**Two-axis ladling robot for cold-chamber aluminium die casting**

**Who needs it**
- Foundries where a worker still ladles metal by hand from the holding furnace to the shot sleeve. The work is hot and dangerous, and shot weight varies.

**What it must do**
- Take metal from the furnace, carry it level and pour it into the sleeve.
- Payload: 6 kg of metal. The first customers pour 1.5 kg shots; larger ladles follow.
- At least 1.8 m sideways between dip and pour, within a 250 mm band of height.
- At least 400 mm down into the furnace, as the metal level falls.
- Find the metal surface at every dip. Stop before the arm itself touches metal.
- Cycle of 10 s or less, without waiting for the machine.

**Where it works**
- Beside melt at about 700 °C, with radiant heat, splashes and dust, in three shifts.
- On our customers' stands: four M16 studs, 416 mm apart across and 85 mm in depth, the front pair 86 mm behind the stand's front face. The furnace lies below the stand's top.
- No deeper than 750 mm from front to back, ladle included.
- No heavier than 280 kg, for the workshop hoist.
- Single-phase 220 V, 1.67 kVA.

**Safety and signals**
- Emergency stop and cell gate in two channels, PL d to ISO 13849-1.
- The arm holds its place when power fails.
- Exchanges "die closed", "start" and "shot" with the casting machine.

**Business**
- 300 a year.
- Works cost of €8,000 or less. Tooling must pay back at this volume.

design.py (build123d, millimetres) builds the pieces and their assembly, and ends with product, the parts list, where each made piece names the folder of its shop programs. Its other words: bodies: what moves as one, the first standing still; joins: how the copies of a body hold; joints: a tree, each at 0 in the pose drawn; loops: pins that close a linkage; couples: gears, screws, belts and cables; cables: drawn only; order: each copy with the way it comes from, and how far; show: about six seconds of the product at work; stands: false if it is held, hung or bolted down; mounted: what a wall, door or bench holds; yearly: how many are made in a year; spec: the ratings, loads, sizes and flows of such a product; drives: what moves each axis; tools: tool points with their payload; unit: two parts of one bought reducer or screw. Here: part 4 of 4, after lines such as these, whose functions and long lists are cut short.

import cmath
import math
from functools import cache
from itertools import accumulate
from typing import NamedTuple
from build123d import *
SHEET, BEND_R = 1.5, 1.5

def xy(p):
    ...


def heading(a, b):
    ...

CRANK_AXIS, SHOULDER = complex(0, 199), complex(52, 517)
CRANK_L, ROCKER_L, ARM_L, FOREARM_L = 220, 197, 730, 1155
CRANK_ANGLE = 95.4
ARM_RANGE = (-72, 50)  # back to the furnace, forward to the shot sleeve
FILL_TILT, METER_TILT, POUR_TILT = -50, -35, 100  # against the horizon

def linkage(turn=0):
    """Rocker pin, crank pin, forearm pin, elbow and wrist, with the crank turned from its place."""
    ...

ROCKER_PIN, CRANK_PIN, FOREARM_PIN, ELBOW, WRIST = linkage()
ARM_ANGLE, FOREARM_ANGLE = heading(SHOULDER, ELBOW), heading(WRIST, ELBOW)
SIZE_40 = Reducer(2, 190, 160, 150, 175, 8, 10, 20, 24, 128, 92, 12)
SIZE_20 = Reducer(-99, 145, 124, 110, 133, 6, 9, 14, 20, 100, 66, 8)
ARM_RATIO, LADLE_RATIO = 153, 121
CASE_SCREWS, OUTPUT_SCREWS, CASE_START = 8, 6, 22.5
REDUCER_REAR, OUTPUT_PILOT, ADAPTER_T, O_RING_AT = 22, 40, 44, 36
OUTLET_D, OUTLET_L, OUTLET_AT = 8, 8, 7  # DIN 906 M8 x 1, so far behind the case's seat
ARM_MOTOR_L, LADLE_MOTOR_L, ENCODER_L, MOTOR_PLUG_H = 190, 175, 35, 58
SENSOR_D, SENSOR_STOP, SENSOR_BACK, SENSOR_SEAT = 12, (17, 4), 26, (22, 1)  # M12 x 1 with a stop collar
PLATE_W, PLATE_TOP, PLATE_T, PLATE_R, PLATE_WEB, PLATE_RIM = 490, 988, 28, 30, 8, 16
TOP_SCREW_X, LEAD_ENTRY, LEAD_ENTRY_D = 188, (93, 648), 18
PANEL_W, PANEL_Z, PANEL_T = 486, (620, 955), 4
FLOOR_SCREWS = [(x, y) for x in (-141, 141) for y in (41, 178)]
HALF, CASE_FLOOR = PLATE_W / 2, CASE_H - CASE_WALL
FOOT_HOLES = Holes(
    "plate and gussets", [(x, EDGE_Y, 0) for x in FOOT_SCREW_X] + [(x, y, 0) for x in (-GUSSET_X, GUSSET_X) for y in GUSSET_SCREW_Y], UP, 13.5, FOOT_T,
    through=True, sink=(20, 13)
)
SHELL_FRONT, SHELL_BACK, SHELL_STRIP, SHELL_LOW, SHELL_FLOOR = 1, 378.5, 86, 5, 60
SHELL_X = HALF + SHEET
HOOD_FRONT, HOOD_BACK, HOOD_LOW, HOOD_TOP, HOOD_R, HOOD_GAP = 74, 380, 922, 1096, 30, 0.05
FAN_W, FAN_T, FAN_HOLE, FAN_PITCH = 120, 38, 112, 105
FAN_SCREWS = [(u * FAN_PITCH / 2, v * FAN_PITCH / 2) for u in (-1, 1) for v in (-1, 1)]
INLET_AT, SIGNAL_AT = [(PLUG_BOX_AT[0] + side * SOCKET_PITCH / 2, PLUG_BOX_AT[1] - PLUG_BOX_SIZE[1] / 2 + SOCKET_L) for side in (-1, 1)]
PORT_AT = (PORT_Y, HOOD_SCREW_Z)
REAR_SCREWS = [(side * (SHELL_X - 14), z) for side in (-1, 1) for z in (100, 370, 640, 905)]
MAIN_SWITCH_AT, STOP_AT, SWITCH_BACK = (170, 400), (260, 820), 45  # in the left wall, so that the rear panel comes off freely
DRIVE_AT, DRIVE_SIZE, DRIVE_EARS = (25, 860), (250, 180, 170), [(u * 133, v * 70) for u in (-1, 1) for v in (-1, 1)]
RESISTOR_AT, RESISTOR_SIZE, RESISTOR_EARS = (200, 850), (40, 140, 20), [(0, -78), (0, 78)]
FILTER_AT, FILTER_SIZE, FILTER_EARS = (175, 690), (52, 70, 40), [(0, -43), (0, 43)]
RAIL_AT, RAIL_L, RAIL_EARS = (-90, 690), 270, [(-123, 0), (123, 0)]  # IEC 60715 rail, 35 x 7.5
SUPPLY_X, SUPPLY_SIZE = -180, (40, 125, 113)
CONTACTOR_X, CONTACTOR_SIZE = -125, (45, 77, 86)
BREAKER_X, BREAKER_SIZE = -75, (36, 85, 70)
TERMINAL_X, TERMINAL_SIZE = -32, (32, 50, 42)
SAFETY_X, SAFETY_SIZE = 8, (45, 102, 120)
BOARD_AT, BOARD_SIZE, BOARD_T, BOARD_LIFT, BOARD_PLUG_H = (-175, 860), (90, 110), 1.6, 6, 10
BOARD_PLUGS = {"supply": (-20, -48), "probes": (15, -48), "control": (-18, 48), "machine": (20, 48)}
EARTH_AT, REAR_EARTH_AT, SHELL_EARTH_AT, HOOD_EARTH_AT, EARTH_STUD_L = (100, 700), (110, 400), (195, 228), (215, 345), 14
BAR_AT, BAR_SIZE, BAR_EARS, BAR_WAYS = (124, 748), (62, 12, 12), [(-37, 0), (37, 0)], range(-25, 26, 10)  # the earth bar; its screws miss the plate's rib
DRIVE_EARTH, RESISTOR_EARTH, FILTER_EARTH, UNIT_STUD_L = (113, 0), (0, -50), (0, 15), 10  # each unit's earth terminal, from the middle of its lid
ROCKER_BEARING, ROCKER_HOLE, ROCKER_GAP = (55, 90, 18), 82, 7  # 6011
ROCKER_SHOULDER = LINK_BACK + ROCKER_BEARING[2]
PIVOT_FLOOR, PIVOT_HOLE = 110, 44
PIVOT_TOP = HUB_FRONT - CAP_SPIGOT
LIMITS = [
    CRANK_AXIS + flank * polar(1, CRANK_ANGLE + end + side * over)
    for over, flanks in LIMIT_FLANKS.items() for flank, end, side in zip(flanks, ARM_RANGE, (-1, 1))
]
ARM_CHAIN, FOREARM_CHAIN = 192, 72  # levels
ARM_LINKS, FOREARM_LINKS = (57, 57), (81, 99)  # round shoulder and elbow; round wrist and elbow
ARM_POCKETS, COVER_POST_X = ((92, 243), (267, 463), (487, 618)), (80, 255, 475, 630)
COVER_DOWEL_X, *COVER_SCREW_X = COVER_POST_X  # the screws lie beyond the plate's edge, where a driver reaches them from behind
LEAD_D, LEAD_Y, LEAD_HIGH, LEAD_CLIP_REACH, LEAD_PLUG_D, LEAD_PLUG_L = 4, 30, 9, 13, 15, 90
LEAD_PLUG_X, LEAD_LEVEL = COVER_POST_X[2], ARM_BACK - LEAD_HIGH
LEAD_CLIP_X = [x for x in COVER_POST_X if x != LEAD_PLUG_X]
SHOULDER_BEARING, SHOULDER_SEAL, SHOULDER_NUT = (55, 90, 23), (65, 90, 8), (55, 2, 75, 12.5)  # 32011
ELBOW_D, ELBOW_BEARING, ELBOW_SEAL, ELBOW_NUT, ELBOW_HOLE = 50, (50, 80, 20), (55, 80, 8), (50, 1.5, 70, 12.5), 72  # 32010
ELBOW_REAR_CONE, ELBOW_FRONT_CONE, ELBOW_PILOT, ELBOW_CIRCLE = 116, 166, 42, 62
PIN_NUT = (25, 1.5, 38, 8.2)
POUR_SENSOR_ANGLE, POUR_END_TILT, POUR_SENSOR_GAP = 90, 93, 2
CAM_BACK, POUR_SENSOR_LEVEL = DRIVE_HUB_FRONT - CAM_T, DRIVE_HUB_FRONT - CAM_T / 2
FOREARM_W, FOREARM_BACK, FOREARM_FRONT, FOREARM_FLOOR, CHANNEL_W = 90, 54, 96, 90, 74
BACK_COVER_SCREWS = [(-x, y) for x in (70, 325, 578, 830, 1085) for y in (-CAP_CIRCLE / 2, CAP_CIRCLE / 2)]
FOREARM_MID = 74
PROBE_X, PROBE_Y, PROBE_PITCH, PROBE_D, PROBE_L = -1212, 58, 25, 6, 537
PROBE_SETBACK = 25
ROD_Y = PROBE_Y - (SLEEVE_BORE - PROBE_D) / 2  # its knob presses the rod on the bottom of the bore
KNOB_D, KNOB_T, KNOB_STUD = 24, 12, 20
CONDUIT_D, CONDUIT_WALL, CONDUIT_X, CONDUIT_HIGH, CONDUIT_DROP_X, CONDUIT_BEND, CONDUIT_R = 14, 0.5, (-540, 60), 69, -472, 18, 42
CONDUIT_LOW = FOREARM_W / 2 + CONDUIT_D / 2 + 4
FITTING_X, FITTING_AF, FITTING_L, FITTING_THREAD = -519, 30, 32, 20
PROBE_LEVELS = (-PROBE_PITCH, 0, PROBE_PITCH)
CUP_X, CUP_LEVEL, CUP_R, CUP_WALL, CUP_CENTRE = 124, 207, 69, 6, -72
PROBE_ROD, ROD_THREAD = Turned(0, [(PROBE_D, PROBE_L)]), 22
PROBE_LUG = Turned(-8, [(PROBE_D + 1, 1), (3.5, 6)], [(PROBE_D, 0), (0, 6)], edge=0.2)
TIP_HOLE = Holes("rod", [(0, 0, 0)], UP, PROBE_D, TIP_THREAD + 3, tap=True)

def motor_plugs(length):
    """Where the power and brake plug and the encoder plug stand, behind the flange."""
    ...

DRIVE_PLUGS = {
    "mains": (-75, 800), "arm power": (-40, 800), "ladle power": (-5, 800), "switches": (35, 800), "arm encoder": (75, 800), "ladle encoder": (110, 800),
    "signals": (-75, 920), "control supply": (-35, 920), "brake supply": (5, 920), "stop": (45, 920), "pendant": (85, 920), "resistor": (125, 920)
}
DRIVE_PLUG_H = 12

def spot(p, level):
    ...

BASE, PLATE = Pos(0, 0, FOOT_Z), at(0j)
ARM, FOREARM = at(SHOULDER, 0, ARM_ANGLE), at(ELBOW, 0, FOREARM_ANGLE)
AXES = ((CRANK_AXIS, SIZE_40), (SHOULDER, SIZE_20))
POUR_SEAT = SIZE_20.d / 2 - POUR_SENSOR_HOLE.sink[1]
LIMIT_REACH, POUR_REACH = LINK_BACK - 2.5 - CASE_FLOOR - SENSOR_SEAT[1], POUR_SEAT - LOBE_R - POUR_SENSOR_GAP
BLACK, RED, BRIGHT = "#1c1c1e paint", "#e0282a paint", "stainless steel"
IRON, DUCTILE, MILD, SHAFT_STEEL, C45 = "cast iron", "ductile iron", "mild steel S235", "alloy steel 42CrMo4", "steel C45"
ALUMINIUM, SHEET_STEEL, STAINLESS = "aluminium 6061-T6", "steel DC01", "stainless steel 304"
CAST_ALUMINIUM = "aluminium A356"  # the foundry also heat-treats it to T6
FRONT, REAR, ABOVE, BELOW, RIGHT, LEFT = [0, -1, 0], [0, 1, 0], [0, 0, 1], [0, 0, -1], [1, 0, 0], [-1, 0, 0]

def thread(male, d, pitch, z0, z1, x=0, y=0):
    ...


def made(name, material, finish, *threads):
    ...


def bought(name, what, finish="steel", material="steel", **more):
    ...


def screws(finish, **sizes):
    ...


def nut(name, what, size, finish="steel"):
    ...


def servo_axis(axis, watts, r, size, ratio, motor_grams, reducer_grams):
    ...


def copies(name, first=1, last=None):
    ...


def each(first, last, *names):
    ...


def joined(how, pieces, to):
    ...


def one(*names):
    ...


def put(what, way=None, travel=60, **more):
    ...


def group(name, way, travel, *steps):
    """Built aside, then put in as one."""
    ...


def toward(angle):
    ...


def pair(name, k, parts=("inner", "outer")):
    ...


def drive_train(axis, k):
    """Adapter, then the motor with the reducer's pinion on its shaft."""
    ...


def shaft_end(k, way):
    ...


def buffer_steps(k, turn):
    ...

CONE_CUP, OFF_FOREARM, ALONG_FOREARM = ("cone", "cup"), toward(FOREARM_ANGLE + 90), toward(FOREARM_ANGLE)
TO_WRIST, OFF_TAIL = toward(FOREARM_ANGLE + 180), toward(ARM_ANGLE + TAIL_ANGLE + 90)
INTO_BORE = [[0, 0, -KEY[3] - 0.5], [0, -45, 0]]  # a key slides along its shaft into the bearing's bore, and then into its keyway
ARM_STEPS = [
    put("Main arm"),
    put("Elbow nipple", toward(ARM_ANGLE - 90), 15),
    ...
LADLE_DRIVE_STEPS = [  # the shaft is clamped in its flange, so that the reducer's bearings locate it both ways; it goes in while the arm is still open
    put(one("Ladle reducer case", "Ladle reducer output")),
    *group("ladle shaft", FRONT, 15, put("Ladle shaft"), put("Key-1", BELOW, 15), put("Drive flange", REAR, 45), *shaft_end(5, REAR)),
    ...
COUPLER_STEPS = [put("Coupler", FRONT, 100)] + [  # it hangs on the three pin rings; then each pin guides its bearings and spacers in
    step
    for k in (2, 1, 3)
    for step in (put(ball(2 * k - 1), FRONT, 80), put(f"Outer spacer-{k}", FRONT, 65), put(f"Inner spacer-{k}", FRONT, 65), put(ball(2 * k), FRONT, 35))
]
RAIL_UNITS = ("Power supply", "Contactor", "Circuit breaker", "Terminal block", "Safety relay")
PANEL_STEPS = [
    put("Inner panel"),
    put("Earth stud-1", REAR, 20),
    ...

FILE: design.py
SHELL_STEPS = [
    put("Shell"),
    put("Earth stud-2", LEFT, 20),
    put("Fan", LEFT, 20),
    put(copies("Fan screw", 1, 4), RIGHT, 20),
    put(one("Mains inlet", "Signal socket", "Pendant socket"), RIGHT, 35),
    put(copies("Panel nut", 1, 3), LEFT, 35),
    put(one("Main switch", "Emergency stop"), LEFT, 55),
    put(copies("Panel nut", 4, 5), RIGHT, 55),
    *group("vent box", RIGHT, 30, put("Vent box"), put("Vent flange", LEFT, 10), put("Filter mat", LEFT, 25)),
    put("Connector box", RIGHT, 30),
    put(copies("Box screw", 1, 7), RIGHT, 15),
]
ORDER = [
    put("Foot"),
    *group("plate", ABOVE, 30, put("Front plate"), put(copies("Foot dowel", 1, 2), BELOW, 25)),
    put(copies("Gusset", 1, 2), REAR, 20),
    put(copies("Foot screw", 1, len(FOOT_HOLES.at)), BELOW),
    put(copies("Gusset screw", 1, 2), FRONT),
    put("Floor plate", ABOVE, 10),
    put(copies("Floor screw", 1, len(FLOOR_SCREWS)), ABOVE, 15),
    put("Plate plug", FRONT, 20),
    put("Crank seal", REAR, 85),
    put(copies("Limit sensor", 1, len(LIMITS)), REAR, 90),
    *group(
        "arm reducer", REAR, 150, put(one("Arm reducer case", "Arm reducer output")), put("Crank shaft", FRONT, 15),
        put(copies("Crank shaft screw", 1, OUTPUT_SCREWS), FRONT, 50), *buffer_steps(1, 90), *buffer_steps(2, -90)
    ),
    *drive_train("Arm", 1),
    put("Crank key", toward(CRANK_ANGLE + 180), 15),
    *group("crank", FRONT, 70, put("Crank"), put("Link pin-2", REAR, 140)),
    put("Crank cap", toward(CRANK_ANGLE + 180), 40),
    put(copies("Crank cap screw", 1, 2), toward(CRANK_ANGLE + 180), 80),
    *group(
        "shoulder housing", REAR, 90, put("Shoulder housing"), put(pair("Shoulder bearing", 1, CONE_CUP), FRONT, 45),
        put("Shoulder seal", FRONT, 15), put("Grease plug", REAR, 15), put("Grease nipple-3", BELOW, 15)
    ),
    put("Drive bracket", REAR, 20),
    put(copies("Bracket screw", 1, 6), REAR, 110),
    *group("arm", FRONT, 220, *ARM_STEPS),
    put(pair("Shoulder bearing", 2, CONE_CUP), REAR, 105),
    put("Shoulder locknut", REAR, 80),
    *group("ladle reducer", REAR, 340, *LADLE_DRIVE_STEPS),
    *drive_train("Ladle", 2),
    put("Pour sensor", toward(POUR_SENSOR_ANGLE), 35),
    put("Key-2", path=INTO_BORE),
    put("Sprocket-1", FRONT, 45),
    *shaft_end(1, FRONT),
    put("Arm chain", in_place="wound"),
    put("Arm cover", FRONT, 50),
    put(copies("Arm cover screw", 1, len(COVER_SCREW_X)), REAR, 50),
    put(copies("Pin ring", 1, 3), FRONT, 90),
    *COUPLER_STEPS,
    put(copies("Pin locknut", 1, 3), FRONT, 20),
    put(copies("Pivot cap", 1, 3), FRONT, 25),
    put(copies("Cap screw", 1, 12), FRONT, 35),
    put("Holder key", BELOW, 15),
    put("Ladle holder", FRONT, 60),
    *shaft_end(4, FRONT),
    put(copies("Heat washer", 1, 2), ABOVE, 15),
    put("Ladle", ABOVE, 180),
    put(copies("Ladle washer", 1, 2), ABOVE, 15),
    put(copies("Ladle bolt", 1, 2), ABOVE, 40),
    *group("probe clamp", OFF_FOREARM, 20, put("Probe clamp"), put(copies("Probe sleeve", 1, 3), ALONG_FOREARM, 80)),
    put(copies("Probe clamp screw", 1, 2), OFF_FOREARM, 40),
    put(copies("Probe rod", 1, 3), TO_WRIST, 330),
    put(copies("Probe lug", 1, 3), path=[[step * v for v in way] for step, way in ((15, ALONG_FOREARM), (30, OFF_FOREARM), (250, FRONT))]),
    put(copies("Probe nut", 1, 3), TO_WRIST, 25),
    put(copies("Probe tip", 1, 3), TO_WRIST, 25),
    put(copies("Probe knob", 1, 3), OFF_FOREARM, 20),
    *group("inner panel", REAR, 360, *PANEL_STEPS),
    put(copies("Panel screw", 1, 4), REAR, 25),
    *group("shell", REAR, 400, *SHELL_STEPS),
    put(copies("Shell screw", 1, 5), LEFT, 20),
    put(copies("Shell screw", 6, 10), RIGHT, 20),
    put(copies("Shell screw", 11, 12) + one("Lifting eye"), ABOVE, 35),
    *group("rear panel", REAR, 200, put("Rear panel"), put("Earth stud-3", FRONT, 20)),
    put(copies("Rear panel screw", 1, len(REAR_SCREWS)), REAR, 15),
    *group("hood", ABOVE, 90, put("Hood"), put("Hood end-1", FRONT, 20), put("Hood end-2", REAR, 20), put("Earth stud-4", BELOW, 20)),
    put(copies("Hood screw", 1, 3), LEFT, 15),
    put(copies("Hood screw", 4, 6), RIGHT, 15),
]


def cable(d, finish, *corners, body="frame", place=BASE):
    """A lead along straight runs between corners, bent at four diameters."""
    points = [(place * Pos(*c)).position for c in corners]
    ways = [(b - a).normalized() for a, b in zip(points, points[1:])]
    through = [(points[0], ways[0])]
    for p, before, after in zip(points[1:], ways, ways[1:]):
        reach = 4 * d * math.tan(math.radians(before.get_angle(after)) / 2)
        through += [(p - before * reach, before), (p + after * reach, after)]
    return {"d": d, "finish": finish, "through": [[body, list(p), list(way)] for p, way in through + [(points[-1], ways[-1])]]}


PANEL_Y = PLATE_T + PANEL_T
POWER, SIGNAL, ORANGE, GREEN, EARTH = "black rubber", "grey rubber", "orange rubber", "green rubber", "yellow rubber"


def from_drive(plug, y):
    x, z = DRIVE_PLUGS[plug]
    return (x, PANEL_Y + DRIVE_SIZE[2] + DRIVE_PLUG_H, z), (x, y, z)


def from_rail(x, size, side, run, aside=0):
    """Out of the terminals on top (1) or below (-1) of a unit on the rail."""
    y, z = PANEL_Y + 0.5 * size[2], RAIL_AT[1] + side * size[1] / 2
    return (x + aside, y, z), (x + aside, y, z + side * run)


def from_filter(side, run, aside=0):
    z = FILTER_AT[1] + side * FILTER_SIZE[1] / 2
    return (FILTER_AT[0] + aside, PANEL_Y + 25, z), (FILTER_AT[0] + aside, PANEL_Y + 25, z + side * run)


def from_board(plug, y):
    u, v = BOARD_PLUGS[plug]
    return (BOARD_AT[0] - u, PANEL_Y + BOARD_LIFT + BOARD_T + BOARD_PLUG_H, BOARD_AT[1] + v), (BOARD_AT[0] - u, y, BOARD_AT[1] + v)


PLUG_Y = [[ADAPTER_T - r.back + behind for behind in motor_plugs(length)] for r, length in ((SIZE_40, ARM_MOTOR_L), (SIZE_20, LADLE_MOTOR_L))]


def to_motor(k, plug, x):
    axis, y = AXES[k][0], PLUG_Y[k][plug]
    return (x, y, axis.imag + 80), (x, y, axis.imag), (axis.real - MOTOR_PLUG_H, y, axis.imag)


def from_socket(p, x):
    return (SHELL_X - 25, *p), (x, *p)


def from_switch(p, x, up=0):
    return (SWITCH_BACK - SHELL_X, p[0], p[1] + up), (x, p[0], p[1] + up)


def from_safety(side, aside, y):
    """Out of the safety relay, and back to y."""
    start, (x, _, z) = from_rail(SAFETY_X, SAFETY_SIZE, side, 18, aside)
    return start, (x, start[1], z), (x, y, z)


def limit_lead(k):
    x, z = xy(LIMITS[k])
    rise, y = 130 + 6 * k, 232 + 5 * k
    return cable(
        4, SIGNAL, (x, SENSOR_BACK - CASE_FLOOR - SENSOR_SEAT[1], z), (x, rise, z), (1.2 * x, rise, 590), (1.2 * x, y, 590),
        (DRIVE_PLUGS["switches"][0], y, 740), *from_drive("switches", y)[::-1]
    )


def probe_wire(k, up):
    """Each rod has two: one out to it and one back."""
    start, level, bundle = PROBE_X + PROBE_L + PROBE_LUG.end + PROBE_SETBACK * (k == 1), FOREARM_MID - PROBE_LEVELS[k], FOREARM_MID + 1.3 * (1 - k)
    corners = (start, ROD_Y, level), (start + 8, ROD_Y, level), (FITTING_X - FITTING_L - 22, CONDUIT_HIGH, bundle), (CONDUIT_X[0] + 5, CONDUIT_HIGH, bundle)
    return cable(1.2, "white rubber", *[(x, y + up, z) for x, y, z in corners], body="forearm", place=FOREARM)


def spliced(*runs):
    """One lead over several bodies; it hangs free between the runs."""
    return {**runs[0], "through": [point for run in runs for point in run["through"]]}


def forearm_lead():
    """Six cores in glass-fibre sleeving: through the conduit, and in a loop over the elbow to the plug."""
    drop = CONDUIT_DROP_X + CONDUIT_R * math.tan(math.radians(CONDUIT_BEND / 2))
    low = drop + (CONDUIT_HIGH - CONDUIT_LOW) / math.tan(math.radians(CONDUIT_BEND))
    edge = [(CONDUIT_X[0] + 5, CONDUIT_HIGH), (drop, CONDUIT_HIGH), (low, CONDUIT_LOW), (CONDUIT_X[1] + 22, CONDUIT_LOW)]
    forearm = [(*p, FOREARM_MID) for p in edge] + [(CONDUIT_X[1] + 32, CONDUIT_LOW + 12, FOREARM_MID + 24)]
    arm = [(ARM_L - 48, LEAD_Y + 42), (LEAD_CLIP_X[-1] + 22, LEAD_Y), (LEAD_PLUG_X + LEAD_PLUG_L / 2, LEAD_Y)]
    return spliced(
        cable(LEAD_D, POWER, *forearm, body="forearm", place=FOREARM), cable(LEAD_D, POWER, *[(*p, LEAD_LEVEL) for p in arm], body="main arm", place=ARM)
    )


def cabinet_lead():
    """From the plug along the arm, in a loop round the shoulder, and through plate and inner panel to the board."""
    (x, z), bend = LEAD_ENTRY, LEAD_CLIP_X[0] - 22
    arm = [(LEAD_PLUG_X - LEAD_PLUG_L / 2, LEAD_Y, LEAD_LEVEL), (bend, LEAD_Y, LEAD_LEVEL), (bend + 4, LEAD_Y + 32, LEAD_LEVEL - 10)]
    frame = [(x + 110, -90, z - 60), (x + 95, -80, z), (x, -65, z), (x, 165, z), (-205, 165, z + 12), *from_board("probes", 165)[::-1]]
    return spliced(cable(LEAD_D, POWER, *arm, body="main arm", place=ARM), cable(LEAD_D, POWER, *frame))


def from_earth(x, up=0, aside=0):
    """Off a lug on the shell's stud, which is the earth's star point."""
    y, z = SHELL_EARTH_AT[0] + aside, SHELL_EARTH_AT[1] + up
    return (HALF - EARTH_STUD_L, y, z), (x, y, z)


def from_bar(way, y):
    x, z = BAR_AT[0] + BAR_WAYS[way], BAR_AT[1]
    return (x, PANEL_Y + BAR_SIZE[2] + 3, z), (x, y, z)


def earth_lead(way, y, unit, size, terminal):
    """From its own way of the earth bar, back to y, and to a unit's earth terminal."""
    x, z = unit[0] + terminal[0], unit[1] + terminal[1]
    return cable(3, EARTH, *from_bar(way, y), (x, y, BAR_AT[1]), (x, y, z), (x, PANEL_Y + size[2] + UNIT_STUD_L, z))


def pose(turn, tilt=0):
    """The two axes for a crank angle and a tilt of the ladle against the horizon."""
    *_, elbow, wrist = linkage(turn)
    return {"arm": round(turn, 1), "ladle": round(tilt + FOREARM_ANGLE - heading(wrist, elbow), 1)}


def travel(a, b, seconds, tilts=(0, 0)):
    """From crank angle a to b. The wrist eases in and out, so that the melt doesn't slop over."""
    count = math.ceil(abs(b - a) / 8)
    turns = [a + (b - a) * k / count for k in range(count + 1)]
    ways = list(accumulate((abs(linkage(p)[-1] - linkage(q)[-1]) for p, q in zip(turns, turns[1:])), initial=0))
    shares = [math.acos(1 - 2 * way / ways[-1]) / math.pi for way in ways]
    return [
        {"move": pose(turn, tilts[0] + (tilts[1] - tilts[0]) * share), "seconds": round(seconds * (share - before), 3), "steady": True}
        for turn, before, share in zip(turns[1:], shares, shares[1:])
    ]


def hinge(name, on, moves, p, level, **more):
    return {"name": name, "type": "hinge", "on": on, "moves": moves, "at": spot(p, level), "axis": FRONT, **more}


STANDBY, DIP, POUR = -40, ARM_RANGE[0] + 2, ARM_RANGE[1] - 2
CREEP = DIP + 3  # from here the wrist sinks at 150 mm/s until the level probe touches, so that a braked stop takes 6 mm
HOT_BEARING = "high-temperature ball bearing 6205-2Z C4, 25 x 52 x 15, steel shields, PFPE grease for life, to 250 C"
CHAIN = "roller chain ISO 606 08B-1, lengths of {} and {} links, with connecting links and two M6 turnbuckles class 10.9 with locknuts"
NECK = [thread(True, 22, 1, 0, -14)]
PIN_SET, PIVOT_MID = ("Link pin", "Pin ring", "Inner spacer", "Pin locknut"), (PIVOT_FLOOR + PIVOT_TOP) / 2

product = {
    "name": "Two-axis servo ladling robot, 6 kg",
    "yearly": 300,
    "pieces": {
        **made("Foot", MILD, BLACK),
        **made("Front plate", IRON, BLACK),
        **made("Gusset", MILD, BLACK),
        **made("Floor plate", SHEET_STEEL, "zinc steel"),
        **made("Arm motor adapter", ALUMINIUM, "aluminium"),
        **made("Ladle motor adapter", ALUMINIUM, "aluminium"),
        **made("Crank shaft", SHAFT_STEEL, "blackened steel"),
        **made("Crank", C45, BLACK),
        **made("Crank cap", C45, BLACK),
        **made("Shoulder housing", IRON, BLACK),
        **made("Drive bracket", CAST_ALUMINIUM, "aluminium"),
        **made("Drive flange", C45, "blackened steel"),
        **made("Main arm", DUCTILE, BLACK),
        **made("Shoulder shaft", SHAFT_STEEL, "blackened steel"),
        **made("Rocker spacer", C45, "blackened steel"),
        **made("Seal sleeve", C45, "blackened steel"),
        **made("Arm cover", CAST_ALUMINIUM, BLACK),
        **made("Counterweight", MILD, RED),
        **made("Rocker", C45, BLACK),
        **made("Coupler", CAST_ALUMINIUM, BLACK),
        **made("Link pin", SHAFT_STEEL, "blackened steel"),
        **made("Pin ring", C45, "blackened steel"),
        **made("Inner spacer", MILD, "blackened steel"),
        **made("Outer spacer", MILD, "blackened steel"),
        **made("Pivot cap", ALUMINIUM, RED),
        **made("Elbow cap", ALUMINIUM, RED),
        **made("Elbow pivot", SHAFT_STEEL, "blackened steel"),
        **made("Forearm", CAST_ALUMINIUM, BLACK),
        **made("Elbow housing", MILD, BLACK),
        **made("Wrist rear housing", MILD, BLACK),
        **made("Wrist front housing", MILD, BLACK),
        **made("Inspection cover", SHEET_STEEL, BLACK),
        **made("Forearm back cover", SHEET_STEEL, BLACK),
        **made("Ladle shaft", SHAFT_STEEL, "blackened steel"),
        **made("Elbow shaft", SHAFT_STEEL, "blackened steel"),
        **made("Wrist shaft", SHAFT_STEEL, "blackened steel"),
        **made("Sprocket", C45, "blackened steel"),
        **made("Chain guide", "phenolic laminate", "#6b4526 plastic"),
        **made("Shaft ring", C45, "blackened steel"),
        **made("End washer", C45, "blackened steel"),
        **made("Ladle holder", MILD, "blackened steel"),
        **made("Ladle", IRON, "#2a2a2c paint"),  # its coat is a dried refractory wash
        **made("Probe clamp", ALUMINIUM, "aluminium"),
        **made("Probe sleeve", "PTFE", "white plastic"),
        **made("Probe rod", STAINLESS, BRIGHT, thread(True, PROBE_D, 1, 0, ROD_THREAD)),
        **made("Probe tip", STAINLESS, BRIGHT, thread(False, PROBE_D, 1, 0, TIP_HOLE.depth)),
        **made("Conduit bracket", STAINLESS, BRIGHT),
        **made("Inner panel", MILD, "zinc steel"),
        **made("Interface board", "FR4", "green plastic"),
        **made("Shell", SHEET_STEEL, RED),
        **made("Vent box", SHEET_STEEL, RED),
        **made("Vent flange", SHEET_STEEL, RED),
        **made("Connector box", SHEET_STEEL, RED),
        **made("Rear panel", SHEET_STEEL, RED),
        **made("Hood", SHEET_STEEL, RED),
        **made("Hood end", SHEET_STEEL, RED),
        **made("Buffer", "acetal (POM)", "white plastic"),
        **made("Pour cam", MILD, "blackened steel"),
        **servo_axis("Arm", 1000, SIZE_40, 40, ARM_RATIO, 3900, 9300),
        **servo_axis("Ladle", 750, SIZE_20, 20, LADLE_RATIO, 3400, 4600),
        **screws(  # class 10.9; on drives and links with heat-resistant threadlocker, which isn't listed under the joins
            "blackened steel",
            Foot_screw="ISO4762 M12x40", Gusset_screw="ISO4762 M12x35", Arm_reducer_screw="ISO4762 M8x80", Crank_shaft_screw="ISO4762 M12x40",
            Crank_cap_screw="ISO4762 M12x55", Bracket_screw="ISO4762 M8x40", Ladle_reducer_screw="ISO4762 M6x80", Pinion_screw="ISO4762 M5x40",
            Motor_screw="ISO4762 M6x20", Drive_flange_screw="ISO4762 M8x25", Shoulder_screw="ISO4762 M6x20", Arm_cover_screw="ISO4762 M5x30",
            Counterweight_screw="ISO4762 M12x80", Cap_screw="ISO4762 M4x20", Elbow_cap_screw="ISO4762 M4x40", Elbow_pivot_screw="ISO4762 M6x16",
            Wrist_rear_screw="ISO4762 M4x30", Wrist_front_screw="ISO4762 M4x25", Inspection_cover_screw="ISO7380 M4x6", Back_cover_screw="ISO7380 M4x8",
            End_screw="ISO10642 M6x20", Guide_screw="ISO4762 M5x25", Clip_screw="ISO7380 M4x10", Lead_clip_screw="ISO7380 M4x8",
            Shell_screw="ISO7380 M5x10", Box_screw="ISO7380 M4x6", Rear_panel_screw="ISO7380 M4x6", Hood_screw="ISO7380 M4x6",
            Cam_set_screw="ISO4026 M6x8", Grease_plug="ISO4026 M5x5", Buffer_screw="ISO4762 M4x10",
        ),
        **screws(
            "zinc steel",
            Probe_clamp_screw="ISO4762 M5x25", Conduit_bracket_screw="ISO7380 M4x8", Panel_screw="ISO4762 M6x12", Unit_screw="ISO7380 M4x6",
            Rail_screw="ISO7380 M4x6", Board_screw="ISO7380 M3x6", Fan_screw="ISO7380 M4x12", Floor_screw="ISO7380 M4x8", Standoff="STANDOFF M3x10",
        ),
        **screws(BRIGHT, Probe_nut="ISO4035 M6", Ladle_bolt="ISO4017 M10x30"),
        **screws("black plastic", Lead_gland="GLAND M12"),
        **screws("steel", Foot_dowel="ISO2338 10x30", Cover_dowel="ISO2338 6x20"),
        **screws("steel", Ball_bearing_inner="BEARING 6205", Ball_bearing_outer="BEARING 6205"),  # sealed
        **bought("Wrist bearing inner", HOT_BEARING),
        **bought("Wrist bearing outer", HOT_BEARING),
        **bought("Thin bearing inner", "sealed needle roller bearing NA4905, 25 x 42 x 17"),
        **bought("Thin bearing outer", "sealed needle roller bearing NA4905, 25 x 42 x 17"),
        **bought("Rocker bearing inner", "ball bearing 6011-2RS, 55 x 90 x 18"),
        **bought("Rocker bearing outer", "ball bearing 6011-2RS, 55 x 90 x 18"),
        **bought("Shoulder bearing cone", "tapered roller bearing 32011, 55 x 90 x 23"),
        **bought("Shoulder bearing cup", "tapered roller bearing 32011, 55 x 90 x 23"),
        **bought("Elbow bearing cone", "tapered roller bearing 32010, 50 x 80 x 20"),
        **bought("Elbow bearing cup", "tapered roller bearing 32010, 50 x 80 x 20"),
        **bought("Crank seal", "lip seal 55 x 72 x 8", "black rubber", "rubber NBR"),
        **bought("Input seal", "lip seal 30 x 47 x 7", "black rubber", "rubber FKM"),
        **bought("Shoulder seal", "lip seal 65 x 90 x 8", "black rubber", "rubber NBR"),
        **bought("Elbow seal", "lip seal 55 x 80 x 8", "black rubber", "rubber FKM"),
        **bought("Wrist seal", "lip seal 32 x 42 x 7", "black rubber", "rubber FKM"),
        **nut("Shoulder locknut", "self-locking shaft nut M55 x 2, 75 x 12.5", SHOULDER_NUT),
        **nut("Elbow locknut", "self-locking shaft nut M50 x 1.5, 70 x 12.5", ELBOW_NUT),
        **nut("Pin locknut", "self-locking shaft nut M25 x 1.5, 38 x 8.2", PIN_NUT),
        **nut("Fitting nut", "conduit locknut M20 x 1.5", (FITTING_THREAD, 1.5, 24, 5), BRIGHT),
        **nut("Panel nut", "panel nut M22 x 1", (22, 1, 26, 4)),
        **bought("Earth stud", "earth weld stud M5 with toothed lock washer, ring lug and nut", "copper"),
        **bought("Grease nipple", "grease nipple DIN 71412 A M6", "zinc steel", threads=[thread(True, 6, 1, 0, -5.5)]),
        **bought("Relief valve", "grease relief valve M6, opens at 0.3 bar", "zinc steel", threads=[thread(True, 6, 1, 0, -5.5)]),
        **bought("Outlet plug", "screw plug DIN 906 M8 x 1", "zinc steel", threads=[thread(True, OUTLET_D, 1, 0, -OUTLET_L)]),
        **bought("Elbow nipple", "funnel grease nipple DIN 3405 A M6", "blackened steel", threads=[thread(True, 6, 1, 0, -6)]),
        **bought("Heat washer", "mica washer for M10, 10.5 x 22 x 2, to 700 C", "grey", "mica", grams=1.3),
        **bought("Ladle washer", "wedge-lock washer pair M10, 10.7 x 16.6 x 2", BRIGHT, STAINLESS),
        **bought("Crank key", "parallel key DIN 6885 A 16 x 10 x 36"),
        **bought("Key", "parallel key DIN 6885 A 8 x 7 x 32"),
        **bought("Holder key", "parallel key DIN 6885 A 8 x 7 x 45"),
        **bought("Arm chain", CHAIN.format(*ARM_LINKS), "blackened steel", grams=1110),
        **bought("Forearm chain", CHAIN.format(*FOREARM_LINKS), "blackened steel", grams=1690),
        **bought("Lifting eye", "lifting eye bolt M16", "chrome", threads=[thread(True, 16, 2, 0, -27)]),
        **bought("Probe knob", "star knob 24 mm with stud M5 x 20 and ceramic tip", "black plastic", grams=9, threads=[thread(True, 5, 0.8, 0, -KNOB_STUD)]),
        **bought(
            "Conduit fitting", "bulkhead compression fitting for 14 mm conduit, M20 x 1.5", "chrome", "brass",
            threads=[thread(True, FITTING_THREAD, 1.5, 0, -12)]
        ),
        **bought("Conduit", "corrugated stainless conduit 14 mm, 600 long, with plain ends", BRIGHT, STAINLESS),
        **bought("Conduit clip", "stand-off tube clip 14 mm", "blackened steel"),
        **bought("Lead clip", "stand-off cable clip 4 mm", "blackened steel"),
        **bought("Plug clip", "stand-off tube clip 15 mm", "blackened steel"),
        **bought("Lead plug", "in-line plug and socket M12, 8-pole 30 V 2 A, keyed", "black plastic", "PA6-GF30 V0", grams=35),
        **bought("Probe lug", "crimp sleeve lug for 6 mm rod and two 0.25 mm2 wires", BRIGHT, STAINLESS),
        **bought("Conduit bush", "cable grommet 13 x 4", "black rubber", "silicone"),
        **bought("Plate plug", "cable grommet 18 x 4", "black rubber", "silicone"),
        **bought(
            "Limit sensor", "inductive proximity sensor M12 x 1 with stop collar, short, 24 V, 4 mm", "blackened steel", "brass", grams=25,
            threads=[thread(True, SENSOR_D, 1, 0, -LIMIT_REACH)]
        ),
        **bought(
            "Pour sensor", "inductive proximity sensor M12 x 1 with stop collar, 24 V, 4 mm", "blackened steel", "brass", grams=30,
            threads=[thread(True, SENSOR_D, 1, 0, -POUR_REACH)]
        ),
        **bought(
            "Drive and control unit",
            "two-axis servo drive and controller 220 V 1.67 kVA, 2 x 15 A peak, with brake outputs on a 24 V input of their own, quick stop, safe torque off, "
            "earth terminal and encoder battery",
            "dark grey paint", "aluminium", grams=4200
        ),
        **bought("Braking resistor", "braking resistor 50 ohm 200 W with thermal switch and M4 earth stud", "aluminium", "aluminium", grams=260),
        **bought("Mains filter", "mains filter 250 V 10 A with M4 earth stud, toothed lock washer and nut", "zinc steel", grams=280),
        **bought("Earth bar", "earth bar, 6 screw terminals to 6 mm2", "brass", "brass", grams=75),
        **bought("Rail", "mounting rail IEC 60715, 35 x 7.5 x 270", "zinc steel"),
        **bought("Power supply", "rail power supply 220 V to 24 V 5 A 120 W", "aluminium", "aluminium", grams=600),
        **bought("Contactor", "contactor 12 A 250 V, coil 24 V with suppressor, mirror contact", "grey plastic", "PA6-GF30 V0", grams=480),
        **bought("Circuit breaker", "circuit breaker 2-pole C10 250 V", "white plastic", "PA6-GF30 V0", grams=240),
        **bought("Terminal block", "rail terminal block, 6 ways, 24 V distribution, with a 2 A fuse for stop circuit and brakes", "grey plastic", "PA6 V0", grams=60),
        **bought(
            "Safety relay", "two-channel safety relay 24 V, PL e, monitored reset and feedback loop, 3 instant and 3 delayed contacts 6 A", "yellow plastic",
            "PA6 V0", grams=400
        ),
        **bought("Filter mat", "filter mat G3, 154 x 164 x 15, flame-retardant open-cell foam", "white", "foam", grams=12),
        **bought(
            "Fan", "fan 120 x 38, 24 V 5 W, metal frame with M4 tapped corners", "black paint", "aluminium", grams=420,
            threads=[thread(False, 4, 0.7, 0, 14, x, y) for x, y in FAN_SCREWS]
        ),
        **bought("Mains inlet", "angled mains inlet plug M23, 2P+E 250 V 16 A, keyed", "black plastic", "PA6-GF30 V0", grams=55, threads=NECK),
        **bought(
            "Signal socket", "angled socket M23, 12-pole 24 V for the casting machine and cell gate, keyed", "black plastic", "PA6-GF30 V0", grams=50,
            threads=NECK
        ),
        **bought("Pendant socket", "round socket 16-pole 24 V for the pendant, keyed", "black plastic", "PA6-GF30 V0", grams=30, threads=NECK),
        **bought("Main switch", "rotary main switch 2-pole 250 V 20 A", "black plastic", "PA6-GF30 V0", grams=90, threads=NECK),
        **bought("Emergency stop", "emergency stop button, 2 break contacts, 24 V 3 A", "red plastic", "PA6-GF30 V0", grams=60, threads=NECK),
    },
    "bodies": {
        "frame": one("Front plate"),
        "arm rotor": one("Arm motor rotor", "Arm reducer pinion", "Pinion screw-1"),
        "crank": [
            *one("Crank", "Crank cap", "Crank shaft", "Crank key", "Arm reducer output"),
            *each(2, 2, *PIN_SET),
            *each(1, 2, "Crank cap screw", "Buffer", "Buffer screw"),
            *copies("Crank shaft screw", 1, OUTPUT_SCREWS),
            *copies("Ball bearing inner", 3, 4),
        ],
        "coupler": [*one("Coupler"), *each(1, 3, "Outer spacer", "Pivot cap"), *copies("Ball bearing outer", 1, 6), *copies("Cap screw", 1, 12)],
        "rocker": [*one("Rocker", *PIN_SET), *each(1, 2, "Rocker bearing outer", "Ball bearing inner")],
        "main arm": [
            *one("Main arm", "Shoulder shaft", "Seal sleeve", "Shoulder locknut", "Arm cover", "Counterweight", "Elbow seal", "Arm chain", "Elbow nipple"),
            *one("Thin bearing outer-1", "Lead plug", "Plug clip", "Cover dowel"),
            *each(1, 2, "Rocker spacer", "Counterweight screw", "Shoulder bearing cone", "Rocker bearing inner", "Elbow bearing cup"),
            *copies("Lead clip", 1, len(LEAD_CLIP_X)),
            *copies("Shoulder screw", 1, 6),
            *copies("Arm cover screw", 1, len(COVER_SCREW_X)),
            *copies("Lead clip screw", 1, len(COVER_POST_X)),
        ],
        "forearm": [
            *one("Forearm", "Elbow pivot", "Elbow locknut", "Elbow housing", "Elbow cap", "Thin bearing outer-2", "Ball bearing outer-7", "Forearm chain"),
            *one("Wrist rear housing", "Wrist front housing", "Wrist seal", "Inspection cover", "Forearm back cover"),
            *one("Probe clamp", "Conduit bracket", "Conduit fitting", "Fitting nut", "Conduit", "Conduit bush"),
            *each(3, 3, *PIN_SET),
            *each(1, 2, "Elbow bearing cone", "Probe clamp screw", "Conduit bracket screw", "Conduit clip", "Clip screw"),
            *each(1, 3, "Probe sleeve", "Probe knob", "Probe rod", "Probe lug", "Probe nut", "Probe tip"),
            *each(1, 4, "Elbow cap screw", "Wrist rear screw", "Wrist front screw"),
            *each(1, 6, "Elbow pivot screw", "Inspection cover screw"),
            *copies("Back cover screw", 1, len(BACK_COVER_SCREWS)),
            *copies("Ball bearing inner", 5, 6),
            *each(1, 2, "Wrist bearing outer", "Chain guide", "Guide screw"),
        ],
        "ladle": [
            *one("Ladle", "Ladle holder", "Wrist shaft", "Key-5", "Holder key", "Shaft ring"),
            *each(4, 4, "Sprocket", "End washer", "End screw"),
            *each(1, 2, "Ladle bolt", "Ladle washer", "Heat washer", "Wrist bearing inner"),
        ],
        "elbow shaft": [
            *one("Elbow shaft", "Thin bearing inner-2", "Ball bearing inner-7"),
            *each(2, 3, "Sprocket", "End washer", "End screw"),
            *copies("Key", 3, 4),
        ],
        "ladle shaft": [
            *one("Ladle shaft", "Drive flange", "Ladle reducer output", "Thin bearing inner", "Sprocket", "End washer", "End screw"),
            *one("End washer-5", "End screw-5", "Pour cam", "Cam set screw"),
            *copies("Key", 1, 2),
            *copies("Drive flange screw", 1, OUTPUT_SCREWS),
        ],
        "ladle rotor": one("Ladle motor rotor", "Ladle reducer pinion", "Pinion screw-2"),
    },

    "joins": [
        *joined("press", copies("Foot dowel", 1, 2), "Front plate"),
        *joined("press", one("Crank seal", "Plate plug"), "Front plate"),
        *joined("press", ["Input seal-1"], "Arm motor adapter"),
        *joined("press", ["Input seal-2"], "Ladle motor adapter"),
        *joined("press", one("Shoulder seal"), "Shoulder housing"),
        *joined("press", ["Thin bearing outer-1"], "Shoulder shaft"),
        *joined("press", one("Elbow seal", "Cover dowel"), "Main arm"),
        *joined("press", ["Link pin-1", *copies("Rocker bearing outer", 1, 2)], "Rocker"),
        *joined("press", ["Link pin-2"], "Crank"),
        *joined("press", ["Link pin-3"], "Forearm"),
        *joined("press", ["Thin bearing outer-2"], "Elbow pivot"),
        *joined("press", one("Wrist seal"), "Wrist front housing"),
        *joined("press", copies("Probe sleeve", 1, 3), "Probe clamp"),
        *joined("press", one("Conduit bush"), "Conduit"),
        *joined("press", copies("Standoff", 1, 4), "Inner panel"),
        *joined("press", one("Filter mat"), "Vent box"),
        *joined("clamp", one("Lead plug"), "Plug clip"),
        *joined("crimp", one("Conduit fitting"), "Conduit"),  # the fitting's nut squeezes an olive on to the tube, and can be undone
        *[[f"Probe lug-{k}", f"Probe rod-{k}", "crimp"] for k in (1, 2, 3)],
        *joined("snap", one(*RAIL_UNITS), "Rail"),
        *joined("weld", copies("Hood end", 1, 2), "Hood"),  # TIG corner seams, ground flush
        *joined("weld", one("Vent flange"), "Vent box"),
        *[[f"Earth stud-{k}", sheet, "weld"] for k, sheet in enumerate(one("Inner panel", "Shell", "Rear panel", "Hood"), 1)],
    ],
    "joints": [
        hinge("arm", "frame", "crank", CRANK_AXIS, SIZE_40.seat, range=list(ARM_RANGE)),
        hinge("arm rotor", "frame", "arm rotor", CRANK_AXIS, SIZE_40.back - ADAPTER_T - 50),
        hinge("coupler", "crank", "coupler", CRANK_PIN, PIVOT_MID),
        hinge("shoulder", "frame", "main arm", SHOULDER, 0),
        hinge("rocker", "main arm", "rocker", SHOULDER, ROCKER_SHOULDER + ROCKER_GAP / 2),
        hinge("elbow", "main arm", "forearm", ELBOW, (ELBOW_REAR_CONE + ELBOW_FRONT_CONE) / 2),
        # The controller's limits are 60 back and 100 forward against the horizon; this is what they come to against the forearm
        hinge("ladle", "forearm", "ladle", WRIST, FOREARM_CHAIN, range=[-125, 130]),
        hinge("elbow shaft", "forearm", "elbow shaft", ELBOW, FOREARM_FRONT),
        hinge("ladle shaft", "frame", "ladle shaft", SHOULDER, SIZE_20.seat),
        hinge("ladle rotor", "frame", "ladle rotor", SHOULDER, SIZE_20.back - ADAPTER_T - 50),
    ],
    "loops": [
        {"between": ["rocker", "coupler"], "at": spot(ROCKER_PIN, PIVOT_MID), "axis": FRONT},
        {"between": ["forearm", "coupler"], "at": spot(FOREARM_PIN, PIVOT_MID), "axis": FRONT},
    ],
    "couples": [
        {"follows": "arm rotor", "drive": "arm", "ratio": ARM_RATIO, "between": one("Arm reducer pinion", "Arm reducer output"), "unit": True},
        {"follows": "elbow shaft", "drive": "ladle", "between": ["Sprocket-2", "Sprocket-4"], "belt": "Forearm chain-1"},
        {"follows": "ladle shaft", "drive": "elbow shaft", "between": ["Sprocket-1", "Sprocket-3"], "belt": "Arm chain-1"},
        {"follows": "ladle rotor", "drive": "ladle shaft", "ratio": LADLE_RATIO, "between": one("Ladle reducer pinion", "Ladle reducer output"), "unit": True},
    ],
    # Arm: 3.18 N m x 153 x 0.8 at the crank, the peak held to the reducer's. Ladle: its reducer's 165 N m, and 2.39 N m x 121 x 0.8 at peak.
    # The full ladle asks 12 N m, and the controller holds that drive to 60. A snagged cup may take the peak: 8.1 kN in chains that break at 17.8,
    # on needle bearings, with 256 MPa on the keys in the C45 hubs and 166 in the holder
    "drives": [
        {"joint": "arm", "by": one("Arm motor", "Arm motor rotor"), "rated": 390, "peak": 1030, "speed": 118, "brake": True},
        {"joint": "ladle", "by": one("Ladle motor", "Ladle motor rotor"), "rated": 165, "peak": 230, "speed": 149, "brake": True, "with": "arm"},
    ],
    # Links and drives are sized for the rated 6 kg, which takes a larger cup on the same holder; this cup holds 3 kg, and 1.7 at the metering tilt
    "tools": [{"on": "Ladle-1", "at": spot(WRIST + complex(CUP_X, CUP_CENTRE), CUP_LEVEL), "payload_kg": 6}],
    # Rails: 220 V 7.6 A from the inlet, through main switch, C10 breaker and filter to the 24 V supply, and through the contactor to the drive unit.
    #        24 V 5 A from the rail supply, through the terminal block to the controller, the interface board, the fan and, fused at 2 A, the safety relay.
    # Earth: from the inlet to the shell's stud, and from there to the studs of inner panel, rear panel and hood. The panel's screws bond the plate.
    #        From the inner panel's stud to the earth bar, and from a way of its own to each of drive unit, braking resistor, filter, 24 V supply
    #        and 0 V. The motors are earthed from the unit, by a core in each orange lead. The leads of rear panel and hood have a service loop.
    # Arm motor (5.5 A, 15 A peak) and ladle motor (4.5 A, 13 A peak): the unit's two power stages, by orange leads of 4 x 1.5 mm2.
    # Brakes (24 V 0.5 A each): red leads from the terminal block through a delayed contact of the safety relay to the unit's brake supply plug,
    #        which alone feeds its brake outputs; from there by a pair in each orange lead.
    # Encoders: the unit's two encoder inputs, green leads. Braking resistor: its chopper output.
    # The crank's two slow-down and two end limits, and the pour-end switch, which starts the shot timer: the unit's inputs, grey leads.
    # Fan: 24 V 0.2 A from the terminal block.
    # Probes: the sleeved lead loops out to each rod and back, and so holds in the board's level and over-dip relays. Melt or any break drops them,
    #        and the arm stops. The controller also stops if the level relay hasn't dropped within 25 mm of the last shot's depth.
    # Casting machine: the board's third relay gives the shot signal to the signal socket, and passes "die closed" and "start" to the controller.
    # Stops: emergency stop, pendant's stop and cell gate (at the signal socket) lie in series in both channels of the safety relay. Its instant contacts
    #        call the unit's quick stop, which brakes both motors and sets their brakes; 0.5 s later the delayed ones cut safe torque off, the contactor
    #        and the brakes' 24 V, so that the brakes close whatever the controller does.
    #        It stays off until the pendant's reset button is pressed and the contactor's mirror contact has closed.
    "cables": [
        cable(8, POWER, *from_socket(INLET_AT, 165), *from_switch(MAIN_SWITCH_AT, 165, -5)[::-1]),
        cable(6, POWER, *from_switch(MAIN_SWITCH_AT, -170, 5), (-170, 160, 610), (BREAKER_X, 160, 610), *from_rail(BREAKER_X, BREAKER_SIZE, -1, 38)[::-1]),
        cable(5, POWER, *from_rail(BREAKER_X, BREAKER_SIZE, 1, 24), *from_filter(1, 31)[::-1]),
        cable(5, POWER, *from_filter(-1, 28, -10), (165, 125, 627), (CONTACTOR_X, 125, 627), *from_rail(CONTACTOR_X, CONTACTOR_SIZE, -1, 25)[::-1]),
        cable(5, POWER, *from_filter(-1, 25, 10), (185, 180, 630), (SUPPLY_X, 180, 600), *from_rail(SUPPLY_X, SUPPLY_SIZE, -1, 28)[::-1]),
        cable(6, POWER, *from_rail(CONTACTOR_X, CONTACTOR_SIZE, 1, 30), (CONTACTOR_X, 245, 758), *from_drive("mains", 245)[::-1]),
        cable(3, EARTH, *from_socket((INLET_AT[0] - 6, INLET_AT[1]), 195), *from_earth(195, -3)[::-1]),
        cable(3, EARTH, *from_earth(200, 3), (200, 110, 330), (200, 110, 660), (EARTH_AT[0], 110, EARTH_AT[1]), (EARTH_AT[0], PANEL_Y + EARTH_STUD_L, EARTH_AT[1])),
        cable(
            3, EARTH, *from_earth(140, 0, -3), (140, 290, 440), (125, 325, 440), (125, 325, 100), (REAR_EARTH_AT[0], 345, 100),
            (REAR_EARTH_AT[0], 345, REAR_EARTH_AT[1]), (REAR_EARTH_AT[0], SHELL_BACK - EARTH_STUD_L, REAR_EARTH_AT[1])
        ),
        cable(
            3, EARTH, *from_earth(HOOD_EARTH_AT[0], 0, 3), (*HOOD_EARTH_AT, 300), (*HOOD_EARTH_AT, 1010), (30, HOOD_EARTH_AT[1], 1010),
            (30, HOOD_EARTH_AT[1], 1050), (*HOOD_EARTH_AT, 1050), (*HOOD_EARTH_AT, HOOD_TOP - SHEET - EARTH_STUD_L)
        ),
        cable(3, EARTH, (EARTH_AT[0], PANEL_Y + EARTH_STUD_L, EARTH_AT[1] + 4), (EARTH_AT[0], 70, EARTH_AT[1] + 4), *from_bar(2, 70)[::-1]),
        earth_lead(3, 226, DRIVE_AT, DRIVE_SIZE, DRIVE_EARTH),
        earth_lead(4, 118, RESISTOR_AT, RESISTOR_SIZE, RESISTOR_EARTH),
        earth_lead(5, 100, FILTER_AT, FILTER_SIZE, FILTER_EARTH),
        cable(3, EARTH, *from_bar(0, 140), (BAR_AT[0] + BAR_WAYS[0], 140, 615), (SUPPLY_X + 12, 140, 615), *from_rail(SUPPLY_X, SUPPLY_SIZE, -1, 12.5, 12)[::-1]),
        cable(3, EARTH, *from_bar(1, 62), (BAR_AT[0] + BAR_WAYS[1], 62, 625), *from_rail(TERMINAL_X, TERMINAL_SIZE, -1, 40)[::-1]),
        cable(
            4, SIGNAL, *from_rail(SUPPLY_X, SUPPLY_SIZE, 1, 20), (SUPPLY_X, 165, 772), (TERMINAL_X - 10, 165, 742),
            *from_rail(TERMINAL_X, TERMINAL_SIZE, 1, 27, -10)[::-1]
        ),
        cable(4, SIGNAL, *from_rail(TERMINAL_X, TERMINAL_SIZE, 1, 27), (TERMINAL_X, 290, 742), *from_drive("control supply", 290)[::-1]),
        cable(4, SIGNAL, *from_rail(TERMINAL_X, TERMINAL_SIZE, -1, 30, -10), (TERMINAL_X - 10, 185, 635), *from_board("supply", 185)[::-1]),
        *[
            cable(
                1.6, finish, *from_rail(TERMINAL_X, TERMINAL_SIZE, -1, 25, 10 + k), (TERMINAL_X + 10 + k, 200 - k, 640), (180, 200 - k, 640),
                (180, 200 - k, 617), (HALF - FAN_T, 200 - k, 617)
            )
            for k, finish in ((0, "red rubber"), (2, POWER))
        ],
        cable(3, SIGNAL, *from_rail(TERMINAL_X, TERMINAL_SIZE, 1, 44, 12), *from_rail(SAFETY_X, SAFETY_SIZE, 1, 18, -19)[::-1]),
        cable(3, "red rubber", *from_rail(TERMINAL_X, TERMINAL_SIZE, 1, 50, 6), *from_rail(SAFETY_X, SAFETY_SIZE, 1, 24, -13)[::-1]),
        cable(3, "red rubber", *from_safety(1, 3, 280), *from_drive("brake supply", 280)[::-1]),
        cable(4, SIGNAL, *from_safety(1, -6, 180), (CONTACTOR_X + 15, 180, 748), *from_rail(CONTACTOR_X, CONTACTOR_SIZE, 1, 20, 15)[::-1]),
        cable(4, SIGNAL, *from_safety(1, 10, 270), *from_drive("stop", 270)[::-1]),
        cable(4, SIGNAL, *from_safety(1, 17, 300), *from_socket((PORT_AT[0], PORT_AT[1] - 6), 170)[::-1]),
        cable(4, SIGNAL, *from_safety(-1, -5, 215), (-175, 215, 625), *from_switch(STOP_AT, -175)[::-1]),
        cable(4, SIGNAL, *from_safety(-1, 5, 215), (185, 310, 600), (185, 325, 300), *from_socket((SIGNAL_AT[0], SIGNAL_AT[1] - 6), 185)[::-1]),
        cable(9, ORANGE, *from_drive("arm power", 255), (-150, 255, 700), *to_motor(0, 0, -150)),
        cable(9, ORANGE, *from_drive("ladle power", PLUG_Y[1][0]), (-70, PLUG_Y[1][0], 700), *to_motor(1, 0, -70)),
        cable(6, GREEN, *from_drive("arm encoder", 354), (-110, 354, 660), (-110, 354, 400), *to_motor(0, 1, -110)),
        cable(6, GREEN, *from_drive("ladle encoder", PLUG_Y[1][1]), (-50, PLUG_Y[1][1], 660), *to_motor(1, 1, -50)),
        cable(5, POWER, *from_drive("resistor", 240), (RESISTOR_AT[0], 240, 905), (RESISTOR_AT[0], PANEL_Y + RESISTOR_SIZE[2], 905)),
        cable(
            7, SIGNAL, *from_socket(PORT_AT, DRIVE_PLUGS["pendant"][0]), (DRIVE_PLUGS["pendant"][0], 260, DRIVE_PLUGS["pendant"][1]),
            from_drive("pendant", 260)[0]
        ),
        cable(5, SIGNAL, *from_drive("signals", 240), *from_board("control", 240)[::-1]),
        cable(6, SIGNAL, *from_socket(SIGNAL_AT, 150), (150, 320, 300), (-215, 320, 330), (-215, 320, 850), *from_board("machine", 260)[::-1]),
        *[limit_lead(k) for k in range(len(LIMITS))],
        cable(
            4, SIGNAL, (SHOULDER.real, -POUR_SENSOR_LEVEL, SHOULDER.imag + POUR_SEAT + SENSOR_BACK), (SHOULDER.real, -POUR_SENSOR_LEVEL, 680),
            (SHOULDER.real, 254, 680), *from_drive("switches", 254)[::-1]
        ),
        *[probe_wire(k, up) for k in range(3) for up in (-0.7, 0.7)],
        forearm_lead(),
        cabinet_lead(),
    ],
    "order": ORDER,
    "show": [
        *travel(0, STANDBY, 0.9),
        *travel(STANDBY, CREEP, 0.8, (0, FILL_TILT)),
        {"move": pose(DIP, FILL_TILT), "seconds": 0.4, "steady": True},
        {"move": pose(DIP, METER_TILT), "seconds": 0.3},
        *travel(DIP, STANDBY, 0.8, (METER_TILT, METER_TILT)),
        {"move": pose(STANDBY), "seconds": 0.4},
        *travel(STANDBY, POUR, 2.2),
        {"move": pose(POUR, POUR_TILT), "seconds": 1.1},
        *travel(POUR, 0, 1.1, (POUR_TILT, 0)),
    ],
    "stands": False,
    "mounted": ["Foot-1"],  # on a stand at the casting machine; the furnace lies below the foot
    "spec": {"grams": 230000, "size": [None, 680, 1540], "volts": 220, "watts": 1670},
}
